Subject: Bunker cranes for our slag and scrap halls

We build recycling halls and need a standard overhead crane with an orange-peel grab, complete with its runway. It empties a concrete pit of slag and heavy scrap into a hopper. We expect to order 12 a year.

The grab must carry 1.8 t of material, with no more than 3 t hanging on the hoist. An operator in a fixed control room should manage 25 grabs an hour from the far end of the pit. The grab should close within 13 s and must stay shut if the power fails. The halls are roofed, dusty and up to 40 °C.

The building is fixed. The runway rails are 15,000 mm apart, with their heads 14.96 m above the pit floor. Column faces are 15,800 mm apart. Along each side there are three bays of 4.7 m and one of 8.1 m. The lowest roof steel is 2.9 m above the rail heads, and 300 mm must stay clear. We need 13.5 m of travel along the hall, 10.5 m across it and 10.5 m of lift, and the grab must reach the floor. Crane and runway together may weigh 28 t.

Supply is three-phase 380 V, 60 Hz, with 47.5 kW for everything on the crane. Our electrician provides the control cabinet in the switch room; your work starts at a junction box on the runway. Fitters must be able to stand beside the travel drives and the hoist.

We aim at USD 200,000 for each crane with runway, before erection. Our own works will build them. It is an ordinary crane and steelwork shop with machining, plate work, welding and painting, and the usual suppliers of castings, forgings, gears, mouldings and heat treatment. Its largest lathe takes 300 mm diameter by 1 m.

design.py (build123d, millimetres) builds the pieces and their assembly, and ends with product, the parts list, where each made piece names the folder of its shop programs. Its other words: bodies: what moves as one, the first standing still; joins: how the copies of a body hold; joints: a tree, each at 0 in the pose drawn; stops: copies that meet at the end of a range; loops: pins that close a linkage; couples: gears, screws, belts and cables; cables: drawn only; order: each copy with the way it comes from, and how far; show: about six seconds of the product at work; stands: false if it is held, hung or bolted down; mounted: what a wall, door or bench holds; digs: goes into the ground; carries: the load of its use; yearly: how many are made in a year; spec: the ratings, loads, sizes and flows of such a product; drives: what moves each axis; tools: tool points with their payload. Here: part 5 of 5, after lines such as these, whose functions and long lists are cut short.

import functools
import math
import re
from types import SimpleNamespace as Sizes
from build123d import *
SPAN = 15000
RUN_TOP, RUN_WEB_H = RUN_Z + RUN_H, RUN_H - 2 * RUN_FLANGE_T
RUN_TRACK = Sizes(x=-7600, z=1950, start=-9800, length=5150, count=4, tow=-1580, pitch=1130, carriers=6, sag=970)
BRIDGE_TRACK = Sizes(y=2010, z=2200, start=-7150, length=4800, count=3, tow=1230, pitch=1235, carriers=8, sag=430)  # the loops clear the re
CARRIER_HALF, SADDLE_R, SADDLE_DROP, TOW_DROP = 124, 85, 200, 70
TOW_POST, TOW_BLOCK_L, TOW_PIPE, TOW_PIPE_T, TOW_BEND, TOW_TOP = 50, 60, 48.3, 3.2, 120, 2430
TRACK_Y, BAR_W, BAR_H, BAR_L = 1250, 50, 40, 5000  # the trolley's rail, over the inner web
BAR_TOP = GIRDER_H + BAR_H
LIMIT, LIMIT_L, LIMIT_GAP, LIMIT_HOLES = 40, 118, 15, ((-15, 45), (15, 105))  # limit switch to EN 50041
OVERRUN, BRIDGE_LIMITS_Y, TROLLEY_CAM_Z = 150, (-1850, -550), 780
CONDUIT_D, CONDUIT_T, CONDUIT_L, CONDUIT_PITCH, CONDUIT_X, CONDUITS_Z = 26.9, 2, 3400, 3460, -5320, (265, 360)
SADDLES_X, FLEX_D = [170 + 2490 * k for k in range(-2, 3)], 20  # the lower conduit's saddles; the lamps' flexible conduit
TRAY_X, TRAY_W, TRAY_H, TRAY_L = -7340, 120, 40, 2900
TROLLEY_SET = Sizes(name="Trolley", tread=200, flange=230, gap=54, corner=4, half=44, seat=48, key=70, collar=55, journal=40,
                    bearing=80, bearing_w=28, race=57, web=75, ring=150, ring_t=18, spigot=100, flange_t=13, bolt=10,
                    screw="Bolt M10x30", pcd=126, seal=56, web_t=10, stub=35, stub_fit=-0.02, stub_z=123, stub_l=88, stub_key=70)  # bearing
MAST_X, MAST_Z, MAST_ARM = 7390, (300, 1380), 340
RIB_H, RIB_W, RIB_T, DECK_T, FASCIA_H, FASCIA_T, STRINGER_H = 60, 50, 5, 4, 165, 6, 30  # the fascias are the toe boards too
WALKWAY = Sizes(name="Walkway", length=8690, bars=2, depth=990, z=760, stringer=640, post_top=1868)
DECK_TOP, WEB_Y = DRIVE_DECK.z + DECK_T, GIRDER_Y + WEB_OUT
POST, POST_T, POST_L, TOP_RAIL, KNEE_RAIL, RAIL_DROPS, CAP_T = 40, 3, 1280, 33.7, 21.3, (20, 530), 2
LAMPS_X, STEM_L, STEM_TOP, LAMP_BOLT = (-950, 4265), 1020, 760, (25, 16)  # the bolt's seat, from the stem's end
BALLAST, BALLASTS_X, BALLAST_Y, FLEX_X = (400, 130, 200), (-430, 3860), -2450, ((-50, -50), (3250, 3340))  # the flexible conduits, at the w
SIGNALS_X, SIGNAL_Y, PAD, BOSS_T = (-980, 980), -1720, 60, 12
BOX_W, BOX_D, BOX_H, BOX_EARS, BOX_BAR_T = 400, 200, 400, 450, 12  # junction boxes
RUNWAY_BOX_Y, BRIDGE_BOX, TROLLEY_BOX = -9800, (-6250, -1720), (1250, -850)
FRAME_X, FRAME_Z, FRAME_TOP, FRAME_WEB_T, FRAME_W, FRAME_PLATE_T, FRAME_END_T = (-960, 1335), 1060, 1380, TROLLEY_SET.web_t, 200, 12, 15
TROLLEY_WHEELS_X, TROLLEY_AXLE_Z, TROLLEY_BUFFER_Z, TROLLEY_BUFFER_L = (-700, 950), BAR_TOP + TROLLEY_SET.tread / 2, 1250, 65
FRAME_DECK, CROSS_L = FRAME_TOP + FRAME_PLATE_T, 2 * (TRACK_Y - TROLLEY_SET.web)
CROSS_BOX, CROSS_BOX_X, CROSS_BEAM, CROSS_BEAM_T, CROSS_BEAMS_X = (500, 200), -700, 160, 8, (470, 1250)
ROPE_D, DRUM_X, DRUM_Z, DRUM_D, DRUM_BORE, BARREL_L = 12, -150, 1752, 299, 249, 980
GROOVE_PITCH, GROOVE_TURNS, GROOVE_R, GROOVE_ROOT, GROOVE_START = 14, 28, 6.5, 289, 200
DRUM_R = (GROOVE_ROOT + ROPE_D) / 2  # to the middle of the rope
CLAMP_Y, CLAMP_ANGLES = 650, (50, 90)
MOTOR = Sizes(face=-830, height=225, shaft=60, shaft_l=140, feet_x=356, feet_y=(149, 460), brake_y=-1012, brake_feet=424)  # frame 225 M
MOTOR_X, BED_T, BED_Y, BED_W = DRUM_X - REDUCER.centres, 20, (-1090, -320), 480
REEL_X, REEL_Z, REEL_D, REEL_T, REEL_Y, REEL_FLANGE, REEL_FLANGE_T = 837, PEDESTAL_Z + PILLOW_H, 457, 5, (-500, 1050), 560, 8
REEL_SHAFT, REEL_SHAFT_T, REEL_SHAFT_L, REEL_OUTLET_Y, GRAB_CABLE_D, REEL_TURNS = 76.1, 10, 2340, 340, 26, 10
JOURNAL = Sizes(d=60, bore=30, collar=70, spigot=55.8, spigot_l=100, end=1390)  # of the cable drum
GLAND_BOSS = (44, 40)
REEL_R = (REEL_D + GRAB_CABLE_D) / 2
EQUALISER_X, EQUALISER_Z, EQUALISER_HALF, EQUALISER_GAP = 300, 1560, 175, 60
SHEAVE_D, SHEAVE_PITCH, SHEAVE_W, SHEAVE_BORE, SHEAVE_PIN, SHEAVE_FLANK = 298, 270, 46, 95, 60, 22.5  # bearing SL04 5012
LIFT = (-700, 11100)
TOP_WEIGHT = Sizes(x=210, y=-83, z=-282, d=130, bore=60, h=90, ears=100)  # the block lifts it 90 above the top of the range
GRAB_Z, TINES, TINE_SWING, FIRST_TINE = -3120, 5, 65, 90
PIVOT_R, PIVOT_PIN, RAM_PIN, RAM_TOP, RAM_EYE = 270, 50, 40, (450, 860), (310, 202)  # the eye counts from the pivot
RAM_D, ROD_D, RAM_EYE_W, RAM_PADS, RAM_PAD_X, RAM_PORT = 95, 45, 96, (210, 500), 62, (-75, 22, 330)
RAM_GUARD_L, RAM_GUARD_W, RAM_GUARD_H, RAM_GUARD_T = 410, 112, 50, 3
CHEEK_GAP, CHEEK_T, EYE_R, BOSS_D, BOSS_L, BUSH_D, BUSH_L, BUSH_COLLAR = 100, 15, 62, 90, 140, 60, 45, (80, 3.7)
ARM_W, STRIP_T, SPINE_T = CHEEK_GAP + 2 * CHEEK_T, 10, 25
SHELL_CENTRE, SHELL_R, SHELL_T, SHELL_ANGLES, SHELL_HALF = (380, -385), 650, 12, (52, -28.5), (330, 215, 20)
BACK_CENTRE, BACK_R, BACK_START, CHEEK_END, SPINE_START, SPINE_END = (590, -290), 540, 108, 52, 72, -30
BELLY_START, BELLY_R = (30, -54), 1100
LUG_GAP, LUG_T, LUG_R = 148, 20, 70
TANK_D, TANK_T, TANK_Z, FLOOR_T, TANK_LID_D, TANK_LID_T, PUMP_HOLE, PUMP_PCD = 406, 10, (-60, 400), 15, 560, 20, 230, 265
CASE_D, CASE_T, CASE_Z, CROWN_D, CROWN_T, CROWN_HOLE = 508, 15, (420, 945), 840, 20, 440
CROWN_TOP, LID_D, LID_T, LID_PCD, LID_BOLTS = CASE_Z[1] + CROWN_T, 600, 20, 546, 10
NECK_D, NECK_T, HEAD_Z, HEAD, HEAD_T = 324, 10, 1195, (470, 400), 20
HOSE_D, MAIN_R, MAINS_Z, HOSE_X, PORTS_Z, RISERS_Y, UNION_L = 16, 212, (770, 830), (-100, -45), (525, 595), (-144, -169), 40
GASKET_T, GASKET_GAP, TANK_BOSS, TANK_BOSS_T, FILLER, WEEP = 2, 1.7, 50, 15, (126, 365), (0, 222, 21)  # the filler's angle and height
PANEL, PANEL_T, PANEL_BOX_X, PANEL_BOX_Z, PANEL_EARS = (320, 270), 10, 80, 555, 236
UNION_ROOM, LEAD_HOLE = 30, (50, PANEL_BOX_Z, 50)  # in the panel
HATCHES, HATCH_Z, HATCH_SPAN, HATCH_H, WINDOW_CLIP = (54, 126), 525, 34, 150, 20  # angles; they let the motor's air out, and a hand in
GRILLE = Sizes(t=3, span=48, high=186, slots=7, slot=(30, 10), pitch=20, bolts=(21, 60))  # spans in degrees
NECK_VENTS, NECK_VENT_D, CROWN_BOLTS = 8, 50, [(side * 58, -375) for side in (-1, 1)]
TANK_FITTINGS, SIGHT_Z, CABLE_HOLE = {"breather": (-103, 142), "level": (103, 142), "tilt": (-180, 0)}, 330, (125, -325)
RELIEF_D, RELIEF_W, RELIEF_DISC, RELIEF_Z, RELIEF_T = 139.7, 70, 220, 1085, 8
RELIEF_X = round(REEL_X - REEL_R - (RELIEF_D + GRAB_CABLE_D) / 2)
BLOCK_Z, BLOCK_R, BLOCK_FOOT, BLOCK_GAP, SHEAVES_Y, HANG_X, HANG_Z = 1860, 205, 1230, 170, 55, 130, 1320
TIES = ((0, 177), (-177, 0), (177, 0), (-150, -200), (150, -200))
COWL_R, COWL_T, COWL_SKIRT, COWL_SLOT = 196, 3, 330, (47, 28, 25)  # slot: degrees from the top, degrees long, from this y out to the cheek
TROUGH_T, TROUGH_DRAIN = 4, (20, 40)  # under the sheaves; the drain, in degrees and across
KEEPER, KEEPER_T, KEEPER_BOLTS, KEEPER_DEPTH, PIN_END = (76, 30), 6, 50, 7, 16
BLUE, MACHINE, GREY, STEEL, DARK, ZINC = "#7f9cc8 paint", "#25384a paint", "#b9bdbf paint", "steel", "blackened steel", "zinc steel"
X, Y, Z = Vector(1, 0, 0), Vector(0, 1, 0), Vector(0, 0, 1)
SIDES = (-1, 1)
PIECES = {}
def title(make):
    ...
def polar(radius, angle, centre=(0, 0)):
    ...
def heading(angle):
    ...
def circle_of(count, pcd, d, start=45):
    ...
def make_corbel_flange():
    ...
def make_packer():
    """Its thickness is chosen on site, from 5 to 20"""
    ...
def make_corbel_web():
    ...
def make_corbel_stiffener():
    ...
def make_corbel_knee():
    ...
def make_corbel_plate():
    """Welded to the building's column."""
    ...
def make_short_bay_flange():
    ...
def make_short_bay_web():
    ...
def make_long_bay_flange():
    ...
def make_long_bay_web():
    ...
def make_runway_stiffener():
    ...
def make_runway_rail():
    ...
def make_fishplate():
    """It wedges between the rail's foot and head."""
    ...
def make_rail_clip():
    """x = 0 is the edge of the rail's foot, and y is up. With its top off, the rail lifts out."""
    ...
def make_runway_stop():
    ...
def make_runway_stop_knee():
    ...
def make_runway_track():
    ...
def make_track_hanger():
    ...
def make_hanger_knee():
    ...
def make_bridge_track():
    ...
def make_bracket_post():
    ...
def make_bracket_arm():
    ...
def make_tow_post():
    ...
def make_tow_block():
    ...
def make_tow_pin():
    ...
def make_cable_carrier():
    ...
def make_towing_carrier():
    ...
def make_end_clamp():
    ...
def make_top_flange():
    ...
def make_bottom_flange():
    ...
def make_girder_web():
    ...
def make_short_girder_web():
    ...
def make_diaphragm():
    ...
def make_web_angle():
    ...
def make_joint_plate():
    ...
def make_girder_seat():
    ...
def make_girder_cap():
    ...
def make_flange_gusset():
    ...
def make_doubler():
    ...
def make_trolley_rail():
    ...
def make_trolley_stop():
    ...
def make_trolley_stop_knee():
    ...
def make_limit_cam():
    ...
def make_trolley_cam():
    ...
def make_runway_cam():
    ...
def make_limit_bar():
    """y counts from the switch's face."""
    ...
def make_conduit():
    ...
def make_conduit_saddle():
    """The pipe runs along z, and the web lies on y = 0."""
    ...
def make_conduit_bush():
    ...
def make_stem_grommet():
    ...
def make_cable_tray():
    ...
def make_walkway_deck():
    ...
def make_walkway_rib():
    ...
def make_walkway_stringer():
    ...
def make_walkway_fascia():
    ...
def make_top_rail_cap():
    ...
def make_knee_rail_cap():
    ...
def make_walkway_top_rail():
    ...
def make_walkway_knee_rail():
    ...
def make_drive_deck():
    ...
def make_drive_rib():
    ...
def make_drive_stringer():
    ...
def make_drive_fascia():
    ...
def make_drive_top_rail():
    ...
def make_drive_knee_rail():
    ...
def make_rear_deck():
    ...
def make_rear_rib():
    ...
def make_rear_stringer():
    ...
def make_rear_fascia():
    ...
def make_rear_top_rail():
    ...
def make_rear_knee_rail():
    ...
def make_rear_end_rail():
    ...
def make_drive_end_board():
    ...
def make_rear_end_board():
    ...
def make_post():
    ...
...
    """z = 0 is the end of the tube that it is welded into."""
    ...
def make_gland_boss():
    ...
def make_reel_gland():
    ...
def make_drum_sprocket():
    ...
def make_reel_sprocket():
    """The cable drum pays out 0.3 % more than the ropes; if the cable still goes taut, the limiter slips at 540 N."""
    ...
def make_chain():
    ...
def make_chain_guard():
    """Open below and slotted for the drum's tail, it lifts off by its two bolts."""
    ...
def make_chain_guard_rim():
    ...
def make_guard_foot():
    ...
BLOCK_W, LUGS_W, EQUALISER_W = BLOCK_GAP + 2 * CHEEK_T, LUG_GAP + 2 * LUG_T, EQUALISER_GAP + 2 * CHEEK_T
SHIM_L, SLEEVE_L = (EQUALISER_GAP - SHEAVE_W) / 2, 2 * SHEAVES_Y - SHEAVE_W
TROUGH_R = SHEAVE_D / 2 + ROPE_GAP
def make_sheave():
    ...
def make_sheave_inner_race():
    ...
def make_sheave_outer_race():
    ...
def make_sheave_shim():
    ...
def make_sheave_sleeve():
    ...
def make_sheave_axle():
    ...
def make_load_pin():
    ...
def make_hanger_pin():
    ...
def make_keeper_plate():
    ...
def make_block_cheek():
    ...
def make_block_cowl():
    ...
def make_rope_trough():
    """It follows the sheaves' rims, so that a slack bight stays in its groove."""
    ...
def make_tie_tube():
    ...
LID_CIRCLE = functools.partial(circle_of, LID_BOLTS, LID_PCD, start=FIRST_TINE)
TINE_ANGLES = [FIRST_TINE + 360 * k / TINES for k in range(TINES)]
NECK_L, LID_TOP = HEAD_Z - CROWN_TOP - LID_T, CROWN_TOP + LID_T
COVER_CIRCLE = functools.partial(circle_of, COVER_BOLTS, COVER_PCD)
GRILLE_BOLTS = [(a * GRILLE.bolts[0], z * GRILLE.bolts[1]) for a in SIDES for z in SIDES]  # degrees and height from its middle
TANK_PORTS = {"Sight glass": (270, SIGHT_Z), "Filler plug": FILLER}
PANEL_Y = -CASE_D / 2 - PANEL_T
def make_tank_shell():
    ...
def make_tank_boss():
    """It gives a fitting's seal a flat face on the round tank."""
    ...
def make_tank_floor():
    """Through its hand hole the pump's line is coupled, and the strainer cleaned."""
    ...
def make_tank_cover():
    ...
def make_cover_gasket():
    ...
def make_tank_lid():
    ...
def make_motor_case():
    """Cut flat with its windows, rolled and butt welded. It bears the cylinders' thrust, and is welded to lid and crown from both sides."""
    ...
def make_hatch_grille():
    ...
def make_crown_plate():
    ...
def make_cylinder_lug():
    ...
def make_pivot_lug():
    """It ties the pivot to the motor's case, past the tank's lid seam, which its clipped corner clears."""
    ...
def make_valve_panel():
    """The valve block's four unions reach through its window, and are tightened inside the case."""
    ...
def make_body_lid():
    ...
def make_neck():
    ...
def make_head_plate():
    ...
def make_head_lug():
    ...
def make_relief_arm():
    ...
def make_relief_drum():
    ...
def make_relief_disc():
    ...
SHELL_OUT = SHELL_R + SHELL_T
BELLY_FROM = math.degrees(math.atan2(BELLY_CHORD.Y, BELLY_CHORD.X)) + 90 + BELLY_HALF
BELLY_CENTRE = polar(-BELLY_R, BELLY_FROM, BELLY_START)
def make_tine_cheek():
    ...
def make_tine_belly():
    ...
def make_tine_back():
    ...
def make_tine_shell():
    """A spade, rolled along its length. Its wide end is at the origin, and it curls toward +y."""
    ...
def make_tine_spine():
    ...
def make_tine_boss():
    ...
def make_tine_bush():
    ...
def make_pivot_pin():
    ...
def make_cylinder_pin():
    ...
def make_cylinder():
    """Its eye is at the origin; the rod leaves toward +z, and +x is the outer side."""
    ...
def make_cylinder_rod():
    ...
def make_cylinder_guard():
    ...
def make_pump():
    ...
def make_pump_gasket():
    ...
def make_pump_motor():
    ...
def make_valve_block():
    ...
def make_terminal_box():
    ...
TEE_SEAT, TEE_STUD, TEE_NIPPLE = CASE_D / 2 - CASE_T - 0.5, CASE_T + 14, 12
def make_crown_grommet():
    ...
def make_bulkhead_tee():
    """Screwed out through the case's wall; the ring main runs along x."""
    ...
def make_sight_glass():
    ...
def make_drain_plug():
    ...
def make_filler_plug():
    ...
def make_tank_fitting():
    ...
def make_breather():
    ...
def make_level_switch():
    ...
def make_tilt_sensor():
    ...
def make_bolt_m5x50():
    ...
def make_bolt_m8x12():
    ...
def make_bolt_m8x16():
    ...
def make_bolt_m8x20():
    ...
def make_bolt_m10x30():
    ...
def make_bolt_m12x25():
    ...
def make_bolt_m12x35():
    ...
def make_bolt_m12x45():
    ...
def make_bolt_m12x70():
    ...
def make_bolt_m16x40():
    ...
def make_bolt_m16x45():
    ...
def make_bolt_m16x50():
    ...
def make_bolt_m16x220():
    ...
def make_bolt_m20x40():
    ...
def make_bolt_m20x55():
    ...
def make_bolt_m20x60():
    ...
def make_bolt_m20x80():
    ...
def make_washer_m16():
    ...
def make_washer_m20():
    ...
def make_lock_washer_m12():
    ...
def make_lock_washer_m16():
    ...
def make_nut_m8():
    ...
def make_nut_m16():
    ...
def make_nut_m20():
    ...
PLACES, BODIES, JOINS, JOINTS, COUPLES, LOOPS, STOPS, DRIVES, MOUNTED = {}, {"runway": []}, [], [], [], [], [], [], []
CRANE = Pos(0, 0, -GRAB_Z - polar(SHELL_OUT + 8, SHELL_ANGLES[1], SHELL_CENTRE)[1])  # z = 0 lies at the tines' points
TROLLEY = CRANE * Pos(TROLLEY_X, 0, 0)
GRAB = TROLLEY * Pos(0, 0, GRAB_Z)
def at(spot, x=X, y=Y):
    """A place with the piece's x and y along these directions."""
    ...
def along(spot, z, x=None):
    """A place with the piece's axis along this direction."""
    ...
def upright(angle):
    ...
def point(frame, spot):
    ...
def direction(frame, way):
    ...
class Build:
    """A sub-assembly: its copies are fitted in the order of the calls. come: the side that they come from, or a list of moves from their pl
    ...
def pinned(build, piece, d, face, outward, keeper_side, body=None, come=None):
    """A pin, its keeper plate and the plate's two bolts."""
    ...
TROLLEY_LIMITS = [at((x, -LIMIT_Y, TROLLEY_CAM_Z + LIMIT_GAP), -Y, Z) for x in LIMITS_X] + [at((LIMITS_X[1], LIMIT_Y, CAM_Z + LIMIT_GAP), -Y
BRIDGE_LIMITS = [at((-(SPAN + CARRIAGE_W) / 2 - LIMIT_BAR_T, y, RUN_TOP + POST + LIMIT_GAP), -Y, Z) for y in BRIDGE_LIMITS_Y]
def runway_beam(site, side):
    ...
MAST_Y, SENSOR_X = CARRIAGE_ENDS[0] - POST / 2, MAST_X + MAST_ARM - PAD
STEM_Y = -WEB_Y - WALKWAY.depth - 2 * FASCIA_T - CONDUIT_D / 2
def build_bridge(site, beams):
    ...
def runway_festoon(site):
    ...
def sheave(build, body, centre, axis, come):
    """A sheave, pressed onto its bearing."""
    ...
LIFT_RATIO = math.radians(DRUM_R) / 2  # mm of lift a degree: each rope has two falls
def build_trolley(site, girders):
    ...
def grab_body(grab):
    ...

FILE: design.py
def power_pack(grab):
    deck, flange = CASE_Z[0], CASE_Z[0] + GASKET_GAP
    for piece, (a, z) in TANK_PORTS.items():
        grab.put(piece, along(heading(a) * (TANK_D / 2 + TANK_BOSS_T) + Z * z, heading(a)), heading(a))
    grab.bolts("Tank fitting", [(x, y, deck) for x, y in zip(HOSE_X, RISERS_Y)], Z)
    for piece, name in (("Breather", "breather"), ("Level switch", "level"), ("Tilt sensor", "tilt")):
        spot = Vector(*TANK_FITTINGS[name], 0)
        grab.put(piece, at(spot + Z * deck), [Z * 200, spot * -0.3, Z * 600])
    grab.put("Pump gasket", at((0, 0, deck + GASKET_T / 2)))
    grab.put("Pump", at((0, 0, flange)))
    floor = TANK_Z[0] - FLOOR_T
    cover = floor - GASKET_GAP - FLOOR_T
    grab.put("Cover gasket", at((0, 0, floor - GASKET_T / 2)), -Z)
    grab.put("Tank cover", at((0, 0, cover + FLOOR_T / 2)), -Z)
    grab.bolts("Bolt M12x35", [(x, y, cover) for x, y, _ in COVER_CIRCLE(0)], -Z)
    grab.put("Drain plug", along((0, 0, cover), -Z), -Z)
    for piece, side in zip(("Valve block", "Terminal box"), SIDES):
        grab.put(piece, at((side * PANEL_BOX_X, PANEL_Y, PANEL_BOX_Z), X, Z), -Y)
        grab.bolts("Bolt M8x16", [(side * PANEL_BOX_X, PANEL_Y - 6, PANEL_BOX_Z + z * PANEL_EARS / 2) for z in SIDES], -Y)
    for z in MAINS_Z:
        for angle in TINE_ANGLES:
            grab.put("Bulkhead tee", along(heading(angle) * TEE_SEAT + Z * z, -heading(angle), heading(angle + 90)), [heading(angle) * -90, Z * 600])
    grab.put("Pump motor", at((0, 0, flange + 12), -Y, X))
    grab.bolts("Bolt M12x45", [(x, y, flange + 26) for x, y, _ in circle_of(4, PUMP_PCD, 0, 0)], Z)
    for angle in HATCHES:
        start, outside = angle - GRILLE.span / 2, CASE_D / 2 + GRILLE.t
        grab.put("Hatch grille", at(heading(start) * outside + Z * HATCH_Z, heading(start + 90), -heading(start)), heading(angle))
        for a, z in GRILLE_BOLTS:
            grab.bolts("Bolt M8x12", [heading(angle + a) * outside + Z * (HATCH_Z + z)], heading(angle + a))
    grab.bolts("Bolt M12x25", [(x, y, CASE_Z[1]) for x, y in CROWN_BOLTS], Z * -40, -Z)  # they plug the holes for the transport eyes
    head = grab.part("head")
    lid = head.put("Body lid", at((0, 0, CROWN_TOP + LID_T / 2)))
    neck = head.put("Neck", at((0, 0, LID_TOP + NECK_L / 2)), weld=[lid])
    top = head.put("Head plate", at((0, 0, HEAD_Z + HEAD_T / 2)), weld=[neck])
    head.row("Head lug", [at((0, side * ((BLOCK_GAP - LUG_T) / 2 - 0.3), HEAD_Z + HEAD_T), X, Z) for side in SIDES], weld=[top])
    grab.take(head, Z)
    grab.bolts("Bolt M16x40", [(x, y, LID_TOP) for x, y, _ in LID_CIRCLE(0)], Z)


def rolled(centre, radius, angle):
    """The place of a rolled strip whose outer face starts there and runs clockwise."""
    x, z = polar(radius, angle, centre)
    return at((x, 0, z), upright(angle - 90), upright(angle + 180))


RAM_FRAMES = []


def tine(grab, number, angle):
    body, barrel_body, rod_body = f"tine {number}", f"cylinder {number}", f"rod {number}"
    station = Build(grab.name, "grab", GRAB * Rot(0, 0, angle) * Pos(PIVOT_R, 0, 0))
    station.steps = grab.steps
    build = station.part(body, body)
    shell = build.put("Tine shell", rolled(SHELL_CENTRE, SHELL_OUT, SHELL_ANGLES[0]))
    belly = build.put("Tine belly", rolled(BELLY_CENTRE, BELLY_R, BELLY_FROM), upright(235), weld=[shell])
    spine = build.put("Tine spine", at((0, 0, 0), X, Z), upright(30), weld=[shell, belly])
    cheeks = [build.put("Tine cheek", at((0, side * (CHEEK_GAP + CHEEK_T) / 2, 0), X, Z), Y * side, weld=[shell, belly]) for side in SIDES]
    boss = build.put("Tine boss", along((0, 0, 0), Y), Y, weld=cheeks)
    build.put("Tine back", rolled(BACK_CENTRE, BACK_R + STRIP_T, BACK_START), weld=[*cheeks, spine])
    for side in SIDES:
        build.put("Tine bush", along(Y * (side * BOSS_L / 2), Y * side), Y * side, press=[boss])
    station.take(build, X)
    pinned(station, "Pivot pin", PIVOT_PIN, Y * (LUGS_W / 2), Y, Z, come=[Y * 200, Z * -1200])
    station.put("Grease nipple", along(Y * (LUGS_W / 2 + PIN_END), Y), Y * 40)
    top, eye = Vector(RAM_TOP[0] - PIVOT_R, 0, RAM_TOP[1]), Vector(RAM_EYE[0], 0, RAM_EYE[1])
    way = (eye - top).normalized()
    ram, seat = station.part(barrel_body, barrel_body), along(top, way, way.cross(Y))
    outward = way.cross(Y)
    by = ram.unit(Z, ("Cylinder", seat), ("Cylinder rod", seat, rod_body))
    ram.put("Cylinder guard", seat * Pos(RAM_PAD_X + RAM_GUARD_T - RAM_GUARD_H, -RAM_GUARD_W / 2, sum(RAM_PADS) / 2), outward)
    ram.bolts("Bolt M8x16", [(seat * Pos(RAM_PAD_X + RAM_GUARD_T, 0, z)).position for z in RAM_PADS], outward)
    station.take(ram, upright(45))
    for centre, carrier in ((top, "grab"), (eye, body)):
        pinned(station, "Cylinder pin", RAM_PIN, centre + Y * (ARM_W / 2), Y, -Z, carrier, Y * 160)
    station.joint(body, "hinge", "grab", (0, 0, 0), Y, range=[0, TINE_SWING])
    station.joint(barrel_body, "hinge", "grab", top, Y, range=[-10, 10])
    station.joint(rod_body, "slide", barrel_body, top, way, range=[0, 400])
    LOOPS.append({"between": [rod_body, body], "at": point(station.frame, eye), "axis": direction(station.frame, Y)})
    # 80 bore at 120 bar gives 60 kN on an arm of 0.29 m or more; 52 l a minute close the five strokes of 393 in 11 s and open them in 8.
    DRIVES.append({"joint": body, "by": by, "rated": 15000, "peak": 17000, "speed": 6, "brake": True})
    RAM_FRAMES.append((barrel_body, station.frame * seat))


def sheave_block(grab):
    build, centre = grab.part("block"), Z * BLOCK_Z
    cheek_at = lambda side: at(centre + Y * (side * (BLOCK_GAP + CHEEK_T) / 2), X, Z)
    rear = build.put("Block cheek", cheek_at(1))
    build.row("Tie tube", [at((x, 0, BLOCK_Z + z), X, Z) for x, z in TIES], -Y, weld=[rear])
    build.put("Block cowl", at((COWL_R + COWL_T, 0, BLOCK_Z - COWL_SKIRT), Z, -X), -Y, weld=[rear])
    build.put("Rope trough", at(centre - X * (TROUGH_R + TROUGH_T), -Z, X), -Y, weld=[rear])
    build.put("Sheave shim", along(centre + Y * (BLOCK_GAP / 2), -Y), -Y)
    sheave(build, "far sheave", centre + Y * SHEAVES_Y, -Y, -Y)
    build.put("Sheave sleeve", along(centre + Y * (SLEEVE_L / 2), -Y), -Y)
    sheave(build, "near sheave", centre - Y * SHEAVES_Y, -Y, -Y)
    build.put("Sheave shim", along(centre - Y * (BLOCK_GAP / 2), Y), -Y)
    build.put("Block cheek", cheek_at(-1), -Y)
    build.bolts("Bolt M16x220", [(x, -BLOCK_W / 2, BLOCK_Z + z) for x, z in TIES], -Y)
    build.bolts("Nut M16", [(x, BLOCK_W / 2, BLOCK_Z + z) for x, z in TIES], Y)
    pinned(build, "Sheave axle", SHEAVE_PIN, centre - Y * (BLOCK_W / 2), -Y, -Z)
    grab.take(build, Z)
    for side in SIDES:
        pinned(grab, "Hanger pin", RAM_PIN, (side * HANG_X, -BLOCK_W / 2, HANG_Z), -Y, Z)


def build_grab(site):
    grab = Build("grab", "grab", GRAB)
    JOINTS.append({"name": "hoist", "type": "cord", "on": "trolley", "moves": "grab", "at": point(TROLLEY, FALL_EXIT), "axis": [0, 0, -1], "range": list(LIFT)})
    COUPLES.append({"follows": "hoist", "drive": "drum", "ratio": round(LIFT_RATIO, 4), "cable": True})
    floor = grab_body(grab)
    power_pack(grab)
    for number, angle in enumerate(TINE_ANGLES, 1):
        tine(grab, number, angle)
    sheave_block(grab)
    site.take(grab, -Z)
    return floor


SITE = Build("runway", "runway", CRANE)
*GIRDERS, TROLLEY_SADDLES = build_bridge(SITE, {side: runway_beam(SITE, side) for side in SIDES})
BRIDGE_SADDLES = runway_festoon(SITE)
build_trolley(SITE, GIRDERS)
GRAB_FLOOR = build_grab(SITE)


# ---------------------------------------------------------------- rope, cables and hoses
# Supply, from the switch room's cabinet (PLC, inverters, contactors), which is left out; the cables begin at the runway's junction box:
#   380 V 3~ 60 Hz, behind a 160 A breaker with earth-leakage trip: inverters of hoist (30 kW, 62 A, 110 A peak), bridge (2 x 2.2 kW, 11 A,
#     22 A peak) and trolley (2 x 0.55 kW, 3.4 A, 7 A peak); contactors, each behind a motor breaker, of the pump (11 kW, 23 A),
#     of the hoist brake's thruster and of the four motor brakes
#   220 V 1~, behind a 10 A breaker, from a transformer: floodlights, horn, beacon
#   24 V DC, behind a 10 A fuse: valve solenoids, encoders, switches, sensors, and the stop circuit that drops the main contactor
#   Earth: a core in each power cable, to each box's earth bar, which bonds its steelwork, and to each motor and lamp; wheels and ropes carry none
# Runway festoon: hoist power 4 x 25 mm2 | other power 4 x 6 and 20 x 1.5 mm2 | screened signals 20 x 2 x 0.5 mm2; trolley festoon: the same three
# Bridge box: emergency stop (stop circuit); both gearmotors with brake and encoder (a hybrid cable each, bridge inverter);
#   floodlights through their ballasts, horn and beacon (relay outputs); both travel limits and the mast's distance sensor (inputs)
# Trolley box: emergency stop (stop circuit); hoist motor and its encoder (hoist inverter); brake (contactor); both gearmotors with brake and
#   encoder (a hybrid cable each, trolley inverter); load pin (4 to 20 mA input); top limit (stop circuit); rotary limit, both travel limits and
#   reference switch (inputs); slip ring
# Grab cable, 4 x 6 and 8 x 1.5 mm2, through slip ring and cable drum: pump motor (contactor), valve (outputs), oil and tilt sensors (inputs)
# Oil: strainer, pump, valve block; from there a ring main to the five pistons and one to their rods; back through the filter to the tank.
CABLES = []
TRUNKS, TRUNK_PITCH, HYBRID_D, LEAD_D, BEND = (26, 26, 22), 28, 16, 7, 3.2  # bends in diameters


def stations(body, frame, *spots):
    return [[body, point(frame, spot), direction(frame, Vector(way).normalized())] for spot, way in spots]


def laid(d, body, frame, *corners):
    """A run through these corners, each of them rounded."""
    corners = [Vector(corner) for corner in corners]
    ways = [(end - start).normalized() for start, end in zip(corners, corners[1:])]
    spots = [(corners[0], ways[0])]
    for corner, before, after in zip(corners[1:], ways, ways[1:]):
        cut = BEND * d * math.tan(math.radians(before.get_angle(after)) / 2)
        spots += [(corner - before * cut, before), (corner + after * cut, after)]
    return stations(body, frame, *spots, (corners[-1], ways[-1]))


def beside(offset, *corners):
    """The corners of a run that keeps this offset from another."""
    corners = [Vector(corner) for corner in corners]
    ways = [(end - start).normalized() for start, end in zip(corners, corners[1:])]
    run = [corners[0] + offset]
    for corner, before, after in zip(corners[1:], ways, ways[1:] + ways[-1:]):
        mitre = offset - before * (offset.dot(after) / (1 + before.dot(after)))
        run.append(corner + mitre)
        offset = mitre - after * mitre.dot(after)
    return run


def coil(centre, start, onward, radius, degrees, lead=Vector(), step=45):
    """Spots round a drum or sheave, from the direction start toward onward; lead is the advance in a turn."""
    count = math.ceil(degrees / step)
    turns = [(heading(degrees * k / count), degrees * k / count / 360) for k in range(count + 1)]
    return [(Vector(centre) + (start * way.X + onward * way.Y) * radius + lead * part,
             (onward * way.X - start * way.Y) * radius + lead / math.tau) for way, part in turns]


def cable(d, through, finish="black plastic"):
    CABLES.append({"d": d, "finish": finish, "through": through})


def hose(through, finish="black rubber"):
    cable(HOSE_D, through, finish)


def lead(d, body, frame, *corners):
    cable(d, laid(d, body, frame, *corners))


def loops(saddles, size, way, offset, d):
    """A festoon cable from partway up the first saddle to partway down the last."""
    radius, through = SADDLE_R + d / 2, []
    for body, frame, spot in saddles:
        axis = spot + offset - Z * SADDLE_DROP
        down = lambda side: (axis + way * (side * 0.27 * size.pitch) - Z * (0.82 * size.sag), way * (0.55 * size.pitch) - Z * (side * 0.6 * size.sag))
        through += stations(body, frame, down(-1), *coil(axis, -way, Z, radius, 180), down(1))
    return through[2:-2]


def gland(box, number):
    return (box * Pos(*GLANDS[number], BOX_BAR_T + GLAND_Z)).position


def over(box, number, z):
    """Out of a gland, and up to this height."""
    spot = gland(box, number)
    return spot, Vector(spot.X, spot.Y, z)


RUNWAY_BOX_AT = at((-SPAN / 2, RUNWAY_BOX_Y, RUN_TOP), Y, -X)
BRIDGE_BOX_AT, TROLLEY_BOX_AT = at((*BRIDGE_BOX, DECK_TOP)), at((*TROLLEY_BOX, FRAME_TOP), Y, -X)


def runway_trunk(k, d):
    side, radius, axis_z = (k - 1) * TRUNK_PITCH, SADDLE_R + d / 2, RUN_TRACK.z - SADDLE_DROP
    x, first, last, z = RUN_TRACK.x + side, BRIDGE_SADDLES[0][2].Y - radius, RUN_TRACK.tow + radius, 1110 + side
    end, above = over(BRIDGE_BOX_AT, 7 + k, z)
    cable(d, laid(d, "runway", CRANE, *over(RUNWAY_BOX_AT, 11 + k, 700), (x, first, 1400), (x, first, axis_z))
          + loops(BRIDGE_SADDLES, RUN_TRACK, Y, X * side, d)
          + laid(d, "bridge", CRANE, (x, last, axis_z), (x, last, z), (-7200, last, z), (-7200, end.Y, z), above, end))


def trolley_trunk(k, d):
    side, radius, axis_z = (k - 1) * TRUNK_PITCH, SADDLE_R + d / 2, BRIDGE_TRACK.z - SADDLE_DROP
    start, above = over(BRIDGE_BOX_AT, k, 700 + side)
    x, y, floor = TRAY_X - side, BRIDGE_TRACK.y + side, BAR_TOP + 4 + d / 2
    first, last, arm, deck = TROLLEY_SADDLES[0][2].X - radius, BRIDGE_TRACK.tow + radius, BRIDGE_TRACK.tow + TOW_PIPE, FRAME_DECK + 14
    outside, inside, top, beam = TOW_ARM_Y + 100 - side, TRACK_Y - 90 + side, TOW_TOP + 40 - side, TROLLEY_BOX[0] + side
    end, crest = over(TROLLEY_BOX_AT, (13, 5, 6)[k], 1960 + 40 * (k == 1))
    cable(d, laid(d, "bridge", CRANE, start, above, (x, start.Y, above.Z), (x, start.Y, floor), (x, 1500, floor), (first, y, floor), (first, y, axis_z))
          + loops(TROLLEY_SADDLES, BRIDGE_TRACK, X, Y * side, d)
          + laid(d, "trolley", TROLLEY, (last, y, axis_z), (last, y, 1780 + side), (last, outside, 1780 + side), (arm, outside, top),
                 (arm, inside, top), (beam, inside, deck), (beam, -500, deck), (beam, -500, crest.Z), crest, end))


def bridge_leads():
    wall, motor_x, motor_z, far_end = -WEB_Y - CONDUIT_D / 2, SHOULDER_X - 375, PINION_Z + 155, CONDUIT_X + 3 * CONDUIT_PITCH + CONDUIT_L / 2
    start, above = over(BRIDGE_BOX_AT, 4, 620)
    lead(HYBRID_D, "bridge", CRANE, start, above, (start.X, PINION_Y, 620), (-motor_x, PINION_Y, 620), (-motor_x, PINION_Y, motor_z))

    for seat, number, z in zip(BRIDGE_LIMITS, (3, 5), (560, 575)):
        (start, above), switch, y = over(BRIDGE_BOX_AT, number, z), (seat * Pos(0, LIMIT_L, LIMIT / 2)).position, BRIDGE_LIMITS_Y[0]
        lead(LEAD_D, "bridge", CRANE, start, above, (start.X, y, z), (switch.X, y, z), *[(switch.X, switch.Y, z)] * (switch.Y > y + 1), switch)

    def into_conduit(number, crest, x, z):
        start, above = over(BRIDGE_BOX_AT, number, crest)
        return start, above, (start.X - 60, wall, crest), (x, wall, crest), (x, wall, z), (CONDUIT_X, wall, z)

    lead(HYBRID_D, "bridge", CRANE, *into_conduit(13, 680, -7160, CONDUITS_Z[0])[:-1], (motor_x, wall, CONDUITS_Z[0]), (motor_x, wall, 560),
         (motor_x, PINION_Y, 560), (motor_x, PINION_Y, motor_z))
    gaps = [CONDUIT_X + (k + 0.5) * CONDUIT_PITCH for k in (1, 2)]
    signal_z = WALKWAY.z - BOSS_T - 30
    under, lamp_z, mast_y, switch_z = WALKWAY.z - RIB_H - 10, STEM_TOP - STEM_L, MAST_Y + (POST + LEAD_D) / 2 + 1, MAST_Z[1] - 50

    def from_gap(k, x):
        """One of the five leads in the upper conduit, as far as the gap where it leaves."""
        *run, last = beside(heading(72 * k) * 6.5, *into_conduit(12, 600, -7090, CONDUITS_Z[1]))
        return *run, (x, last.Y, last.Z)

    for k, x, tail in ((0, gaps[0] - 2, [(gaps[0] - 2, wall - 50, under - 10), (SIGNALS_X[0] + 160, SIGNAL_Y, signal_z), (SIGNALS_X[0] + 40, SIGNAL_Y, signal_z)]),
                       (2, gaps[0] + 18, [(gaps[0] + 18, wall - 90, under - 10), (SIGNALS_X[1] - 500, SIGNAL_Y, under - 10), (SIGNALS_X[1] - 160, SIGNAL_Y, signal_z),
                                          (SIGNALS_X[1] - 70, SIGNAL_Y, signal_z)]),
                       (4, far_end + 60, [(far_end + 60, wall - 50, 620), (far_end + 60, mast_y + 60, 620), (MAST_X, mast_y + 60, 620), (MAST_X, mast_y, 680),
                                          (MAST_X, mast_y, switch_z), (SENSOR_X - 32, mast_y, switch_z)])):
        run = from_gap(k, x)
        lead(LEAD_D, "bridge", CRANE, *run, (x, tail[0][1], run[-1][2]), *tail)
    front, box_z = -WEB_Y - WALKWAY.depth - FASCIA_T - 2 * FLEX_D, WALKWAY.z + BALLAST[2] - 60
    for k, gap, (web_x, edge_x), box_x, lamp_x, side in zip((1, 3), gaps, FLEX_X, BALLASTS_X, LAMPS_X, (1, -1)):
        run, y, inlet, outlet = from_gap(k, gap + 8), wall - 50, box_x + side * BALLAST[0] / 2, box_x - side * BALLAST[0] / 2
        mouth = (gap + 8 + side * 25, y, run[-1][2])
        flex = laid(FLEX_D, "bridge", CRANE, mouth, (web_x + side * 20, y, mouth[2]), (web_x, y, under - FLEX_D), (edge_x, front, under - FLEX_D), (edge_x, front, box_z),
                    (inlet + side * 60, BALLAST_Y, box_z), (inlet, BALLAST_Y, box_z))
        cable(FLEX_D, flex)
        cable(LEAD_D, laid(LEAD_D, "bridge", CRANE, *run, (gap + 8, y, mouth[2]), mouth)[:-1] + flex)
        lead(LEAD_D, "bridge", CRANE, (outlet, BALLAST_Y, box_z), (outlet - side * 40, BALLAST_Y, box_z), (lamp_x, STEM_Y, box_z), (lamp_x, STEM_Y, lamp_z))

def trolley_leads():
    def down(number, d, x, z, *corners):
        """Out of a gland, over the box's edge to x, and down to z."""
        start, above = over(TROLLEY_BOX_AT, number, 1920 + 40 * (number < 7))
        lead(d, "trolley", TROLLEY, start, above, (x, start.Y, above.Z), (x, start.Y, z), *corners)

    deck, box_z, beam_x = FRAME_DECK + 14, DRUM_Z + 220, CROSS_BEAMS_X[1] - CROSS_BEAM / 2
    gear_x, gear_y, gear_z = TROLLEY_WHEELS_X[1] + 92, TRACK_Y - TROLLEY_SET.stub_z - 185, TROLLEY_AXLE_Z + 180
    thruster_x, encoder_y, switch_z, ring_y = MOTOR_X - 330, MOTOR.face + 760, SWITCH_Z - 60, ENCODER_Y + 70
    start, above = over(TROLLEY_BOX_AT, 0, 1980)
    lead(GRAB_CABLE_D, "trolley", TROLLEY, start, above, (start.X, -ring_y, above.Z), (REEL_X, -ring_y, above.Z), (REEL_X, -ring_y, REEL_Z + 62.5))
    down(7, TRUNKS[0], 1000, deck, (900, -1095, deck), (-420, -1095, deck), (-420, -635, deck), (-420, -635, box_z), (MOTOR_X + 95, -635, box_z))
    down(8, HYBRID_D, gear_x, 1350, (gear_x, -gear_y, gear_z))
    down(1, 12, 980, deck, (900, -1065, deck), (-390, -1065, deck), (-390, -290, deck), (thruster_x, -290, deck), (thruster_x, -290, 1650),
         (thruster_x, MOTOR.brake_y + 65, 1650))
    down(2, LEAD_D, 960, deck, (900, -1050, deck), (-370, -1050, deck), (-370, encoder_y + 60, deck), (MOTOR_X, encoder_y + 60, deck),
         (MOTOR_X, encoder_y + 60, DRUM_Z), (MOTOR_X, encoder_y, DRUM_Z))
    pin_x, hanger_x = EQUALISER_X - EQUALISER_W / 2 - PIN_END, CROSS_BEAMS_X[0] + CROSS_BEAM / 2 + LEAD_D
    down(9, LEAD_D, 940, deck, (890, -1035, deck), (CROSS_BEAMS_X[0], -1035, deck), (CROSS_BEAMS_X[0], -230, deck), (pin_x - 40, -230, EQUALISER_Z),
         (pin_x - 40, 0, EQUALISER_Z), (pin_x, 0, EQUALISER_Z))
    down(3, LEAD_D, 920, deck, (880, -1020, deck), (hanger_x, -1020, deck), (hanger_x, -960, 1300), (hanger_x, TOP_WEIGHT.y, 1300),
         (hanger_x, TOP_WEIGHT.y, switch_z), (CROSS_BEAMS_X[0] + 40, TOP_WEIGHT.y, switch_z))
    down(10, HYBRID_D, beam_x - 80, 1340, (beam_x - 10, -500, 1340), (beam_x - 10, gear_y, 1340), (gear_x, gear_y, 1340), (gear_x, gear_y, gear_z))
    second, near, far = ((seat * Pos(0, LIMIT_L, LIMIT / 2)).position for seat in TROLLEY_LIMITS)
    down(11, LEAD_D, beam_x - 45, 1300, (far.X, -600, 1300), (far.X, far.Y, 1300), far)
    down(12, LEAD_D, beam_x - 60, 1270, (near.X, -900, 1270), (near.X, near.Y, 1270), near)
    rise, clear = Z * 60, Y * 55  # the second switch is looped through the first
    lead(LEAD_D, "trolley", TROLLEY, near + Y * 12, near + Y * 12 + rise, near + clear + rise - X * 50, second + clear + rise, second + rise, second)
    down(4, LEAD_D, 1400, deck, (1400, -560, deck), (1315, -480, deck), (1315, 1420, deck), (DRUM_X + 140, 1420, deck), (DRUM_X + 140, ring_y, DRUM_Z),
         (DRUM_X + 55, ring_y, DRUM_Z))


def grab_cable():
    axis, drop_x, back = Vector(REEL_X, 0, REEL_Z), REEL_X - REEL_R, PANEL_Y
    outlet = axis + Y * REEL_OUTLET_Y
    lead(16, "reel", TROLLEY, axis - Y * JOURNAL.end, outlet, outlet - X * (REEL_D / 2))
    turns = coil(outlet, -X, -Z, REEL_R, 360 * REEL_TURNS, Y * (-REEL_OUTLET_Y / REEL_TURNS))
    wound = stations("reel", TROLLEY, (turns[0][0] - X * BOSS_T - Z * (GLAND_BOSS[0] / 2), -Z), *turns[1:-1])
    wraps = coil((RELIEF_X, 18, RELIEF_Z), X, -Z, (RELIEF_D + GRAB_CABLE_D) / 2, 450, Y * -28)
    tail, gland_z = wraps[-1][0], PANEL_BOX_Z + 125
    cable(GRAB_CABLE_D, wound + stations("trolley", TROLLEY, ((drop_x, 0, REEL_Z), -Z)) + stations("grab", GRAB, *wraps[:-1])
          + laid(GRAB_CABLE_D, "grab", GRAB, tail, tail - X * 110, (290, -230, 1070), (*CABLE_HOLE, 1070), (*CABLE_HOLE, gland_z)))
    x, z, _ = LEAD_HOLE
    level, tilt, deck = TANK_FITTINGS["level"], TANK_FITTINGS["tilt"], CASE_Z[0]
    lead(14, "grab", GRAB, (x - 10, back, z), (x - 10, -184, z), (71, -141, z))
    low = deck + 28
    lead(6, "grab", GRAB, (x + 10, back, z - 7), (x + 10, -215, z - 7), (x + 10, -200, low), (185, -100, low), (185, 100, low), (level[0] + 18, level[1], low))
    lead(6, "grab", GRAB, (x + 5, back, z + 13), (x + 5, -215, z + 13), (-110, -195, z + 5), (-190, -110, z), (*tilt, z), (*tilt, deck + 40))
    # The solenoids' lead loops under the terminal box in a hose, from its side to the valve block's underside.
    foot, y, edge = PANEL_BOX_Z - 100, back - 70, PANEL_BOX_X + 74
    lead(HOSE_D, "grab", GRAB, (edge, y, foot + 60), (edge + 60, y, foot + 60), (edge + 60, y, foot - 90), (-30, y, foot - 90), (-30, y, foot))


def backward(through):
    return [[body, spot, [-v for v in way]] for body, spot, way in reversed(through)]


def rope_half(hand):
    """From the clamps on the drum, down round a sheave of the block, and up to the equaliser."""
    axis, out, radius, empty, plain_r = Vector(DRUM_X, 0, DRUM_Z), Y * hand, SHEAVE_PITCH / 2, 2, (DRUM_D + ROPE_D) / 2
    first = axis + out * (GROOVE_START + empty * GROOVE_PITCH)
    run_out, clamped = GROOVE_START + GROOVE_TURNS * GROOVE_PITCH, CLAMP_Y - 24
    wound = (coil(first, -X, Z, DRUM_R, 360 * (GROOVE_TURNS - empty), out * GROOVE_PITCH)[1:]
             + coil(axis + out * run_out, -X, Z, plain_r, 360, out * (clamped - run_out))[1:-1]
             + coil(axis + out * clamped, -X, Z, plain_r, CLAMP_ANGLES[1] + 20, step=20))
    leaves, (exit_spot, top) = first - X * DRUM_R, (Vector(spot.X, hand * spot.Y, spot.Z) for spot in (FALL_EXIT, FALL_TOP))
    under = coil(Z * BLOCK_Z + out * SHEAVES_Y, upright(183), upright(273), radius, 174, step=30)
    down, up = (under[0][0] + Z * GRAB_Z - leaves).normalized(), (top - under[-1][0] - Z * GRAB_Z).normalized()
    return (backward(stations("drum", TROLLEY, *wound)) + stations("trolley", TROLLEY, (leaves, down))
            + stations("grab", GRAB, (under[0][0] - down * 145, down), (under[0][0], down), *under[1:-1], (under[-1][0], up), (under[-1][0] + up * 145, up))
            + stations("trolley", TROLLEY, (exit_spot, up), (top, up)))


def hoist_rope():
    across = coil((EQUALISER_X, 0, EQUALISER_Z), -Y, Z, SHEAVE_PITCH / 2, 180, step=30)[1:-1]
    cable(ROPE_D, rope_half(-1) + stations("trolley", TROLLEY, *across) + backward(rope_half(1)), STEEL)


def hoses():
    deck, union, riser = CASE_Z[0], PANEL_Y + UNION_L, -170
    pressure = [(-30, -50, deck - 200), (HOSE_X[0], RISERS_Y[0], deck - 200)]
    for x, y, start in zip(HOSE_X, RISERS_Y, (pressure, [(HOSE_X[1], RISERS_Y[1], deck - 320)])):  # pressure, return
        hose(laid(HOSE_D, "grab", GRAB, *start, (x, y, PORTS_Z[0]), (x, union, PORTS_Z[0])), ZINC)
    for x, z, side in zip(HOSE_X, MAINS_Z, SIDES):  # the ring mains that close and open
        first = TINE_ANGLES[-2]
        ring_main = coil(Z * z, heading(first), heading(first + 90), MAIN_R, 360 - 360 / TINES, step=24)
        hose(laid(HOSE_D, "grab", GRAB, (x, union, PORTS_Z[1]), (x, riser, PORTS_Z[1]), (x, riser, z), (x + 60, -MAIN_R + 12, z))[:-1]
             + stations("grab", GRAB, *ring_main), ZINC)
        for angle, (body, frame) in zip(TINE_ANGLES, RAM_FRAMES):
            hose(stations("grab", GRAB, (heading(angle) * (TEE_SEAT + TEE_STUD + TEE_NIPPLE) + Z * z, heading(angle)))
                 + stations(body, frame, ((RAM_PORT[0], side * RAM_PORT[1], RAM_PORT[2]), Z)))


for number, size in enumerate(TRUNKS):
    runway_trunk(number, size)
    trolley_trunk(number, size)
bridge_leads()
trolley_leads()
grab_cable()
hoist_rope()
hoses()


def copies(make):
    piece = make()
    return [place * piece for place in PLACES[title(make)]]


if __name__ == "__main__":
    assembly = Compound(children=[
        *copies(make_corbel_flange),  # Corbel flange
        *copies(make_packer),  # Packer
        *copies(make_corbel_web),  # Corbel web
        *copies(make_corbel_stiffener),  # Corbel stiffener
        *copies(make_corbel_knee),  # Corbel knee
        *copies(make_corbel_plate),  # Corbel plate
        *copies(make_short_bay_flange),  # Short bay flange
        *copies(make_short_bay_web),  # Short bay web
        *copies(make_long_bay_flange),  # Long bay flange
        *copies(make_long_bay_web),  # Long bay web
        *copies(make_runway_stiffener),  # Runway stiffener
        *copies(make_runway_rail),  # Runway rail
        *copies(make_fishplate),  # Fishplate
        *copies(make_rail_clip),  # Rail clip
        *copies(make_runway_stop),  # Runway stop
        *copies(make_runway_stop_knee),  # Runway stop knee
        *copies(make_runway_track),  # Runway track
        *copies(make_track_hanger),  # Track hanger
        *copies(make_hanger_knee),  # Hanger knee
        *copies(make_bridge_track),  # Bridge track
        *copies(make_bracket_post),  # Bracket post
        *copies(make_bracket_arm),  # Bracket arm
        *copies(make_tow_post),  # Tow post
        *copies(make_tow_block),  # Tow block
        *copies(make_tow_pin),  # Tow pin
        *copies(make_cable_carrier),  # Cable carrier
        *copies(make_towing_carrier),  # Towing carrier
        *copies(make_end_clamp),  # End clamp
        *copies(make_top_flange),  # Top flange
        *copies(make_bottom_flange),  # Bottom flange
        *copies(make_girder_web),  # Girder web
        *copies(make_short_girder_web),  # Short girder web
        *copies(make_diaphragm),  # Diaphragm
        *copies(make_web_angle),  # Web angle
        *copies(make_joint_plate),  # Joint plate
        *copies(make_girder_seat),  # Girder seat
        *copies(make_girder_cap),  # Girder cap
        *copies(make_flange_gusset),  # Flange gusset
        *copies(make_doubler),  # Doubler
        *copies(make_trolley_rail),  # Trolley rail
        *copies(make_trolley_stop),  # Trolley stop
        *copies(make_trolley_stop_knee),  # Trolley stop knee
        *copies(make_limit_cam),  # Limit cam
        *copies(make_trolley_cam),  # Trolley cam
        *copies(make_runway_cam),  # Runway cam
        *copies(make_limit_bar),  # Limit bar
        *copies(make_conduit),  # Conduit
        *copies(make_conduit_saddle),  # Conduit saddle
        *copies(make_conduit_bush),  # Conduit bush
        *copies(make_stem_grommet),  # Stem grommet
        *copies(make_cable_tray),  # Cable tray
        *copies(make_walkway_deck),  # Walkway deck
        *copies(make_walkway_rib),  # Walkway rib
        *copies(make_walkway_stringer),  # Walkway stringer
        *copies(make_walkway_fascia),  # Walkway fascia
        *copies(make_top_rail_cap),  # Top rail cap
        *copies(make_knee_rail_cap),  # Knee rail cap
        *copies(make_walkway_top_rail),  # Walkway top rail
        *copies(make_walkway_knee_rail),  # Walkway knee rail
        *copies(make_drive_deck),  # Drive deck
        *copies(make_drive_rib),  # Drive rib
        *copies(make_drive_stringer),  # Drive stringer
        *copies(make_drive_fascia),  # Drive fascia
        *copies(make_drive_top_rail),  # Drive top rail
        *copies(make_drive_knee_rail),  # Drive knee rail
        *copies(make_rear_deck),  # Rear deck
        *copies(make_rear_rib),  # Rear rib
        *copies(make_rear_stringer),  # Rear stringer
        *copies(make_rear_fascia),  # Rear fascia
        *copies(make_rear_top_rail),  # Rear top rail
        *copies(make_rear_knee_rail),  # Rear knee rail
        *copies(make_rear_end_rail),  # Rear end rail
        *copies(make_drive_end_board),  # Drive end board
        *copies(make_rear_end_board),  # Rear end board
        *copies(make_post),  # Post
        *copies(make_stair_string),  # Stair string
        *copies(make_stair_tread),  # Stair tread
        *copies(make_stair_hoop),  # Stair hoop
        *copies(make_top_rail_return),  # Top rail return
        *copies(make_top_rail_stub),  # Top rail stub
        *copies(make_cage_floor),  # Cage floor
        *copies(make_cage_toe_bar),  # Cage toe bar
        *copies(make_cage_end_rail),  # Cage end rail
        *copies(make_rung),  # Rung
        *copies(make_cage_arm),  # Cage arm
        *copies(make_cage_stay),  # Cage stay
        *copies(make_safety_sign),  # Safety sign
        *copies(make_name_sign),  # Name sign
        *copies(make_load_sign),  # Load sign
        *copies(make_number_sign),  # Number sign
        *copies(make_lamp_stem),  # Lamp stem
        *copies(make_lamp_bracket),  # Lamp bracket
        *copies(make_stem_clamp),  # Stem clamp
        *copies(make_ballast),  # Ballast
        *copies(make_floodlight),  # Floodlight
        *copies(make_mounting_pad),  # Mounting pad
        *copies(make_horn),  # Horn
        *copies(make_beacon),  # Beacon
        *copies(make_box_bar),  # Box bar
        *copies(make_junction_box),  # Junction box
        *copies(make_limit_switch),  # Limit switch
        *copies(make_distance_sensor),  # Distance sensor
        *copies(make_carriage_web),  # Carriage web
        *copies(make_carriage_top),  # Carriage top
        *copies(make_carriage_sole),  # Carriage sole
        *copies(make_carriage_diaphragm),  # Carriage diaphragm
        *copies(make_carriage_end),  # Carriage end
        *copies(make_joint_pad),  # Joint pad
        *copies(make_guide_bar),  # Guide bar
        *copies(make_guide_roller),  # Guide roller
        *copies(make_bridge_buffer),  # Bridge buffer
        *copies(make_trolley_buffer),  # Trolley buffer
        *copies(make_bridge_wheel),  # Bridge wheel
        *copies(make_bridge_idle_axle),  # Bridge idle axle
        *copies(make_bridge_drive_axle),  # Bridge drive axle
        *copies(make_bridge_spacer),  # Bridge spacer
        *copies(make_bridge_bearing_ring),  # Bridge bearing ring
        *copies(make_bridge_blind_housing),  # Bridge blind housing
        *copies(make_bridge_open_housing),  # Bridge open housing
        *copies(make_bridge_inner_race),  # Bridge inner race
        *copies(make_bridge_outer_race),  # Bridge outer race
        *copies(make_bridge_lip_seal),  # Bridge lip seal
        *copies(make_bridge_wheel_key),  # Bridge wheel key
        *copies(make_bridge_drive_key),  # Bridge drive key
        *copies(make_trolley_wheel),  # Trolley wheel
        *copies(make_floating_wheel),  # Floating wheel
        *copies(make_trolley_idle_axle),  # Trolley idle axle
        *copies(make_trolley_drive_axle),  # Trolley drive axle
        *copies(make_trolley_spacer),  # Trolley spacer
        *copies(make_trolley_bearing_ring),  # Trolley bearing ring
        *copies(make_trolley_blind_housing),  # Trolley blind housing
        *copies(make_trolley_open_housing),  # Trolley open housing
        *copies(make_trolley_inner_race),  # Trolley inner race
        *copies(make_trolley_outer_race),  # Trolley outer race
        *copies(make_trolley_lip_seal),  # Trolley lip seal
        *copies(make_trolley_wheel_key),  # Trolley wheel key
        *copies(make_trolley_drive_key),  # Trolley drive key
        *copies(make_grease_nipple),  # Grease nipple
        *copies(make_wheel_gear),  # Wheel gear
        *copies(make_pinion),  # Pinion
        *copies(make_gear_washer),  # Gear washer
        *copies(make_end_washer),  # End washer
        *copies(make_drive_seat),  # Drive seat
        *copies(make_seat_arm),  # Seat arm
        *copies(make_bridge_gearmotor),  # Bridge gearmotor
        *copies(make_bridge_motor_shaft),  # Bridge motor shaft
        *copies(make_gear_hood),  # Gear hood
        *copies(make_hood_side),  # Hood side
        *copies(make_hood_skirt),  # Hood skirt
        *copies(make_hood_support),  # Hood support
        *copies(make_mast),  # Mast
        *copies(make_mast_arm),  # Mast arm
        *copies(make_frame_web),  # Frame web
        *copies(make_frame_top),  # Frame top
        *copies(make_frame_sole),  # Frame sole
        *copies(make_frame_end),  # Frame end
        *copies(make_cross_box),  # Cross box
        *copies(make_cross_beam),  # Cross beam
        *copies(make_torque_block),  # Torque block
        *copies(make_reducer_pad),  # Reducer pad
        *copies(make_motor_bed),  # Motor bed
        *copies(make_bed_rib),  # Bed rib
        *copies(make_pedestal_side),  # Pedestal side
        *copies(make_pedestal_top),  # Pedestal top
        *copies(make_stand_knee),  # Stand knee
        *copies(make_stand_pad),  # Stand pad
        *copies(make_equaliser_side),  # Equaliser side
        *copies(make_equaliser_cheek),  # Equaliser cheek
        *copies(make_rope_guard),  # Rope guard
        *copies(make_rope_eye),  # Rope eye
        *copies(make_tow_arm),  # Tow arm
        *copies(make_near_gearmotor),  # Near gearmotor
        *copies(make_far_gearmotor),  # Far gearmotor
        *copies(make_hollow_shaft),  # Hollow shaft
        *copies(make_torque_bush),  # Torque bush
        *copies(make_right_hand_barrel),  # Right hand barrel
        *copies(make_left_hand_barrel),  # Left hand barrel
        *copies(make_drum_middle),  # Drum middle
        *copies(make_drum_hub),  # Drum hub
        *copies(make_drum_disc),  # Drum disc
        *copies(make_drum_flange),  # Drum flange
        *copies(make_coupling_housing),  # Coupling housing
        *copies(make_coupling_hub),  # Coupling hub
        *copies(make_drive_stub),  # Drive stub
        *copies(make_tail_stub),  # Tail stub
        *copies(make_coupling_key),  # Coupling key
        *copies(make_drum_key),  # Drum key
        *copies(make_drum_washer),  # Drum washer
        *copies(make_rope_clamp),  # Rope clamp
        *copies(make_drum_guard),  # Drum guard
        *copies(make_drum_guard_cap),  # Drum guard cap
        *copies(make_drum_guard_arm),  # Drum guard arm
        *copies(make_reducer),  # Reducer
        *copies(make_reducer_output),  # Reducer output
        *copies(make_reducer_layshaft),  # Reducer layshaft
        *copies(make_reducer_input),  # Reducer input
        *copies(make_brake_coupling),  # Brake coupling
        *copies(make_hoist_brake),  # Hoist brake
        *copies(make_hoist_motor),  # Hoist motor
        *copies(make_hoist_motor_shaft),  # Hoist motor shaft
        *copies(make_plummer_block),  # Plummer block
        *copies(make_plummer_race),  # Plummer race
        *copies(make_pillow_block),  # Pillow block
        *copies(make_pillow_race),  # Pillow race
        *copies(make_torque_link),  # Torque link
        *copies(make_rotary_limit),  # Rotary limit
        *copies(make_rotary_limit_hub),  # Rotary limit hub
        *copies(make_slip_ring),  # Slip ring
        *copies(make_slip_ring_hub),  # Slip ring hub
        *copies(make_top_limit_pad),  # Top limit pad
        *copies(make_top_limit),  # Top limit
        *copies(make_reel_barrel),  # Reel barrel
        *copies(make_reel_flange),  # Reel flange
        *copies(make_reel_shaft),  # Reel shaft
        *copies(make_reel_journal),  # Reel journal
        *copies(make_gland_boss),  # Gland boss
        *copies(make_reel_gland),  # Reel gland
        *copies(make_drum_sprocket),  # Drum sprocket
        *copies(make_reel_sprocket),  # Reel sprocket
        *copies(make_chain),  # Chain
        *copies(make_chain_guard),  # Chain guard
        *copies(make_chain_guard_rim),  # Chain guard rim
        *copies(make_guard_foot),  # Guard foot
        *copies(make_sheave),  # Sheave
        *copies(make_sheave_inner_race),  # Sheave inner race
        *copies(make_sheave_outer_race),  # Sheave outer race
        *copies(make_sheave_shim),  # Sheave shim
        *copies(make_sheave_sleeve),  # Sheave sleeve
        *copies(make_sheave_axle),  # Sheave axle
        *copies(make_load_pin),  # Load pin
        *copies(make_hanger_pin),  # Hanger pin
        *copies(make_keeper_plate),  # Keeper plate
        *copies(make_block_cheek),  # Block cheek
        *copies(make_block_cowl),  # Block cowl
        *copies(make_rope_trough),  # Rope trough
        *copies(make_tie_tube),  # Tie tube
        *copies(make_tank_shell),  # Tank shell
        *copies(make_tank_boss),  # Tank boss
        *copies(make_tank_floor),  # Tank floor
        *copies(make_tank_cover),  # Tank cover
        *copies(make_cover_gasket),  # Cover gasket
        *copies(make_tank_lid),  # Tank lid
        *copies(make_motor_case),  # Motor case
        *copies(make_hatch_grille),  # Hatch grille
        *copies(make_crown_plate),  # Crown plate
        *copies(make_cylinder_lug),  # Cylinder lug
        *copies(make_pivot_lug),  # Pivot lug
        *copies(make_valve_panel),  # Valve panel
        *copies(make_body_lid),  # Body lid
        *copies(make_neck),  # Neck
        *copies(make_head_plate),  # Head plate
        *copies(make_head_lug),  # Head lug
        *copies(make_relief_arm),  # Relief arm
        *copies(make_relief_drum),  # Relief drum
        *copies(make_relief_disc),  # Relief disc
        *copies(make_tine_cheek),  # Tine cheek
        *copies(make_tine_belly),  # Tine belly
        *copies(make_tine_back),  # Tine back
        *copies(make_tine_shell),  # Tine shell
        *copies(make_tine_spine),  # Tine spine
        *copies(make_tine_boss),  # Tine boss
        *copies(make_tine_bush),  # Tine bush
        *copies(make_pivot_pin),  # Pivot pin
        *copies(make_cylinder_pin),  # Cylinder pin
        *copies(make_cylinder),  # Cylinder
        *copies(make_cylinder_rod),  # Cylinder rod
        *copies(make_cylinder_guard),  # Cylinder guard
        *copies(make_pump),  # Pump
        *copies(make_pump_gasket),  # Pump gasket
        *copies(make_pump_motor),  # Pump motor
        *copies(make_valve_block),  # Valve block
        *copies(make_terminal_box),  # Terminal box
        *copies(make_crown_grommet),  # Crown grommet
        *copies(make_bulkhead_tee),  # Bulkhead tee
        *copies(make_sight_glass),  # Sight glass
        *copies(make_drain_plug),  # Drain plug
        *copies(make_filler_plug),  # Filler plug
        *copies(make_tank_fitting),  # Tank fitting
        *copies(make_breather),  # Breather
        *copies(make_level_switch),  # Level switch
        *copies(make_tilt_sensor),  # Tilt sensor
        *copies(make_bolt_m5x50),  # Bolt M5x50
        *copies(make_bolt_m8x12),  # Bolt M8x12
        *copies(make_bolt_m8x16),  # Bolt M8x16
        *copies(make_bolt_m8x20),  # Bolt M8x20
        *copies(make_bolt_m10x30),  # Bolt M10x30
        *copies(make_bolt_m12x25),  # Bolt M12x25
        *copies(make_bolt_m12x35),  # Bolt M12x35
        *copies(make_bolt_m12x45),  # Bolt M12x45
        *copies(make_bolt_m12x70),  # Bolt M12x70
        *copies(make_bolt_m16x40),  # Bolt M16x40
        *copies(make_bolt_m16x45),  # Bolt M16x45
        *copies(make_bolt_m16x50),  # Bolt M16x50
        *copies(make_bolt_m16x220),  # Bolt M16x220
        *copies(make_bolt_m20x40),  # Bolt M20x40
        *copies(make_bolt_m20x55),  # Bolt M20x55
        *copies(make_bolt_m20x60),  # Bolt M20x60
        *copies(make_bolt_m20x80),  # Bolt M20x80
        *copies(make_washer_m16),  # Washer M16
        *copies(make_washer_m20),  # Washer M20
        *copies(make_lock_washer_m12),  # Lock washer M12
        *copies(make_lock_washer_m16),  # Lock washer M16
        *copies(make_nut_m8),  # Nut M8
        *copies(make_nut_m16),  # Nut M16
        *copies(make_nut_m20),  # Nut M20
    ])

CLOSE = {f"tine {number}": TINE_SWING for number in range(1, TINES + 1)}
product = {
    "name": "Overhead crane with orange-peel grab, 1.8 / 3 t",
    "yearly": 12,
    "pieces": PIECES,
    "bodies": BODIES,
    "joins": JOINS,
    "joints": JOINTS,
    "stops": STOPS,
    "loops": LOOPS,
    "couples": COUPLES,
    "drives": DRIVES,
    # The load lies in the five shells; the tool point is its middle, under the tank
    "tools": [{"on": GRAB_FLOOR, "at": point(GRAB, (0, 0, -700)), "payload_kg": 1800}],
    "cables": CABLES,
    "order": SITE.steps,
    "show": [
        {"move": {"drum": -480, "bridge": -2500}, "seconds": 1},
        {"move": {"drum": 480}, "seconds": 0.9},
        {"move": CLOSE, "seconds": 1.1},
        {"move": {"drum": -480}, "seconds": 0.9},
        {"move": {"trolley": -7000, "bridge": 3000}, "seconds": 1.8},
        {"move": dict.fromkeys(CLOSE, 0), "seconds": 0.8},
    ],
    "carries": [{"on": [copy for body in CLOSE for copy in BODIES[body] if copy.startswith("Tine shell")], "newtons": 17700}],
    "digs": [copy for body in CLOSE for copy in BODIES[body]],
    "stands": False,
    "mounted": MOUNTED,
    "spec": {"grams": 23_500_000, "volts": 380, "watts": 47_500},
}
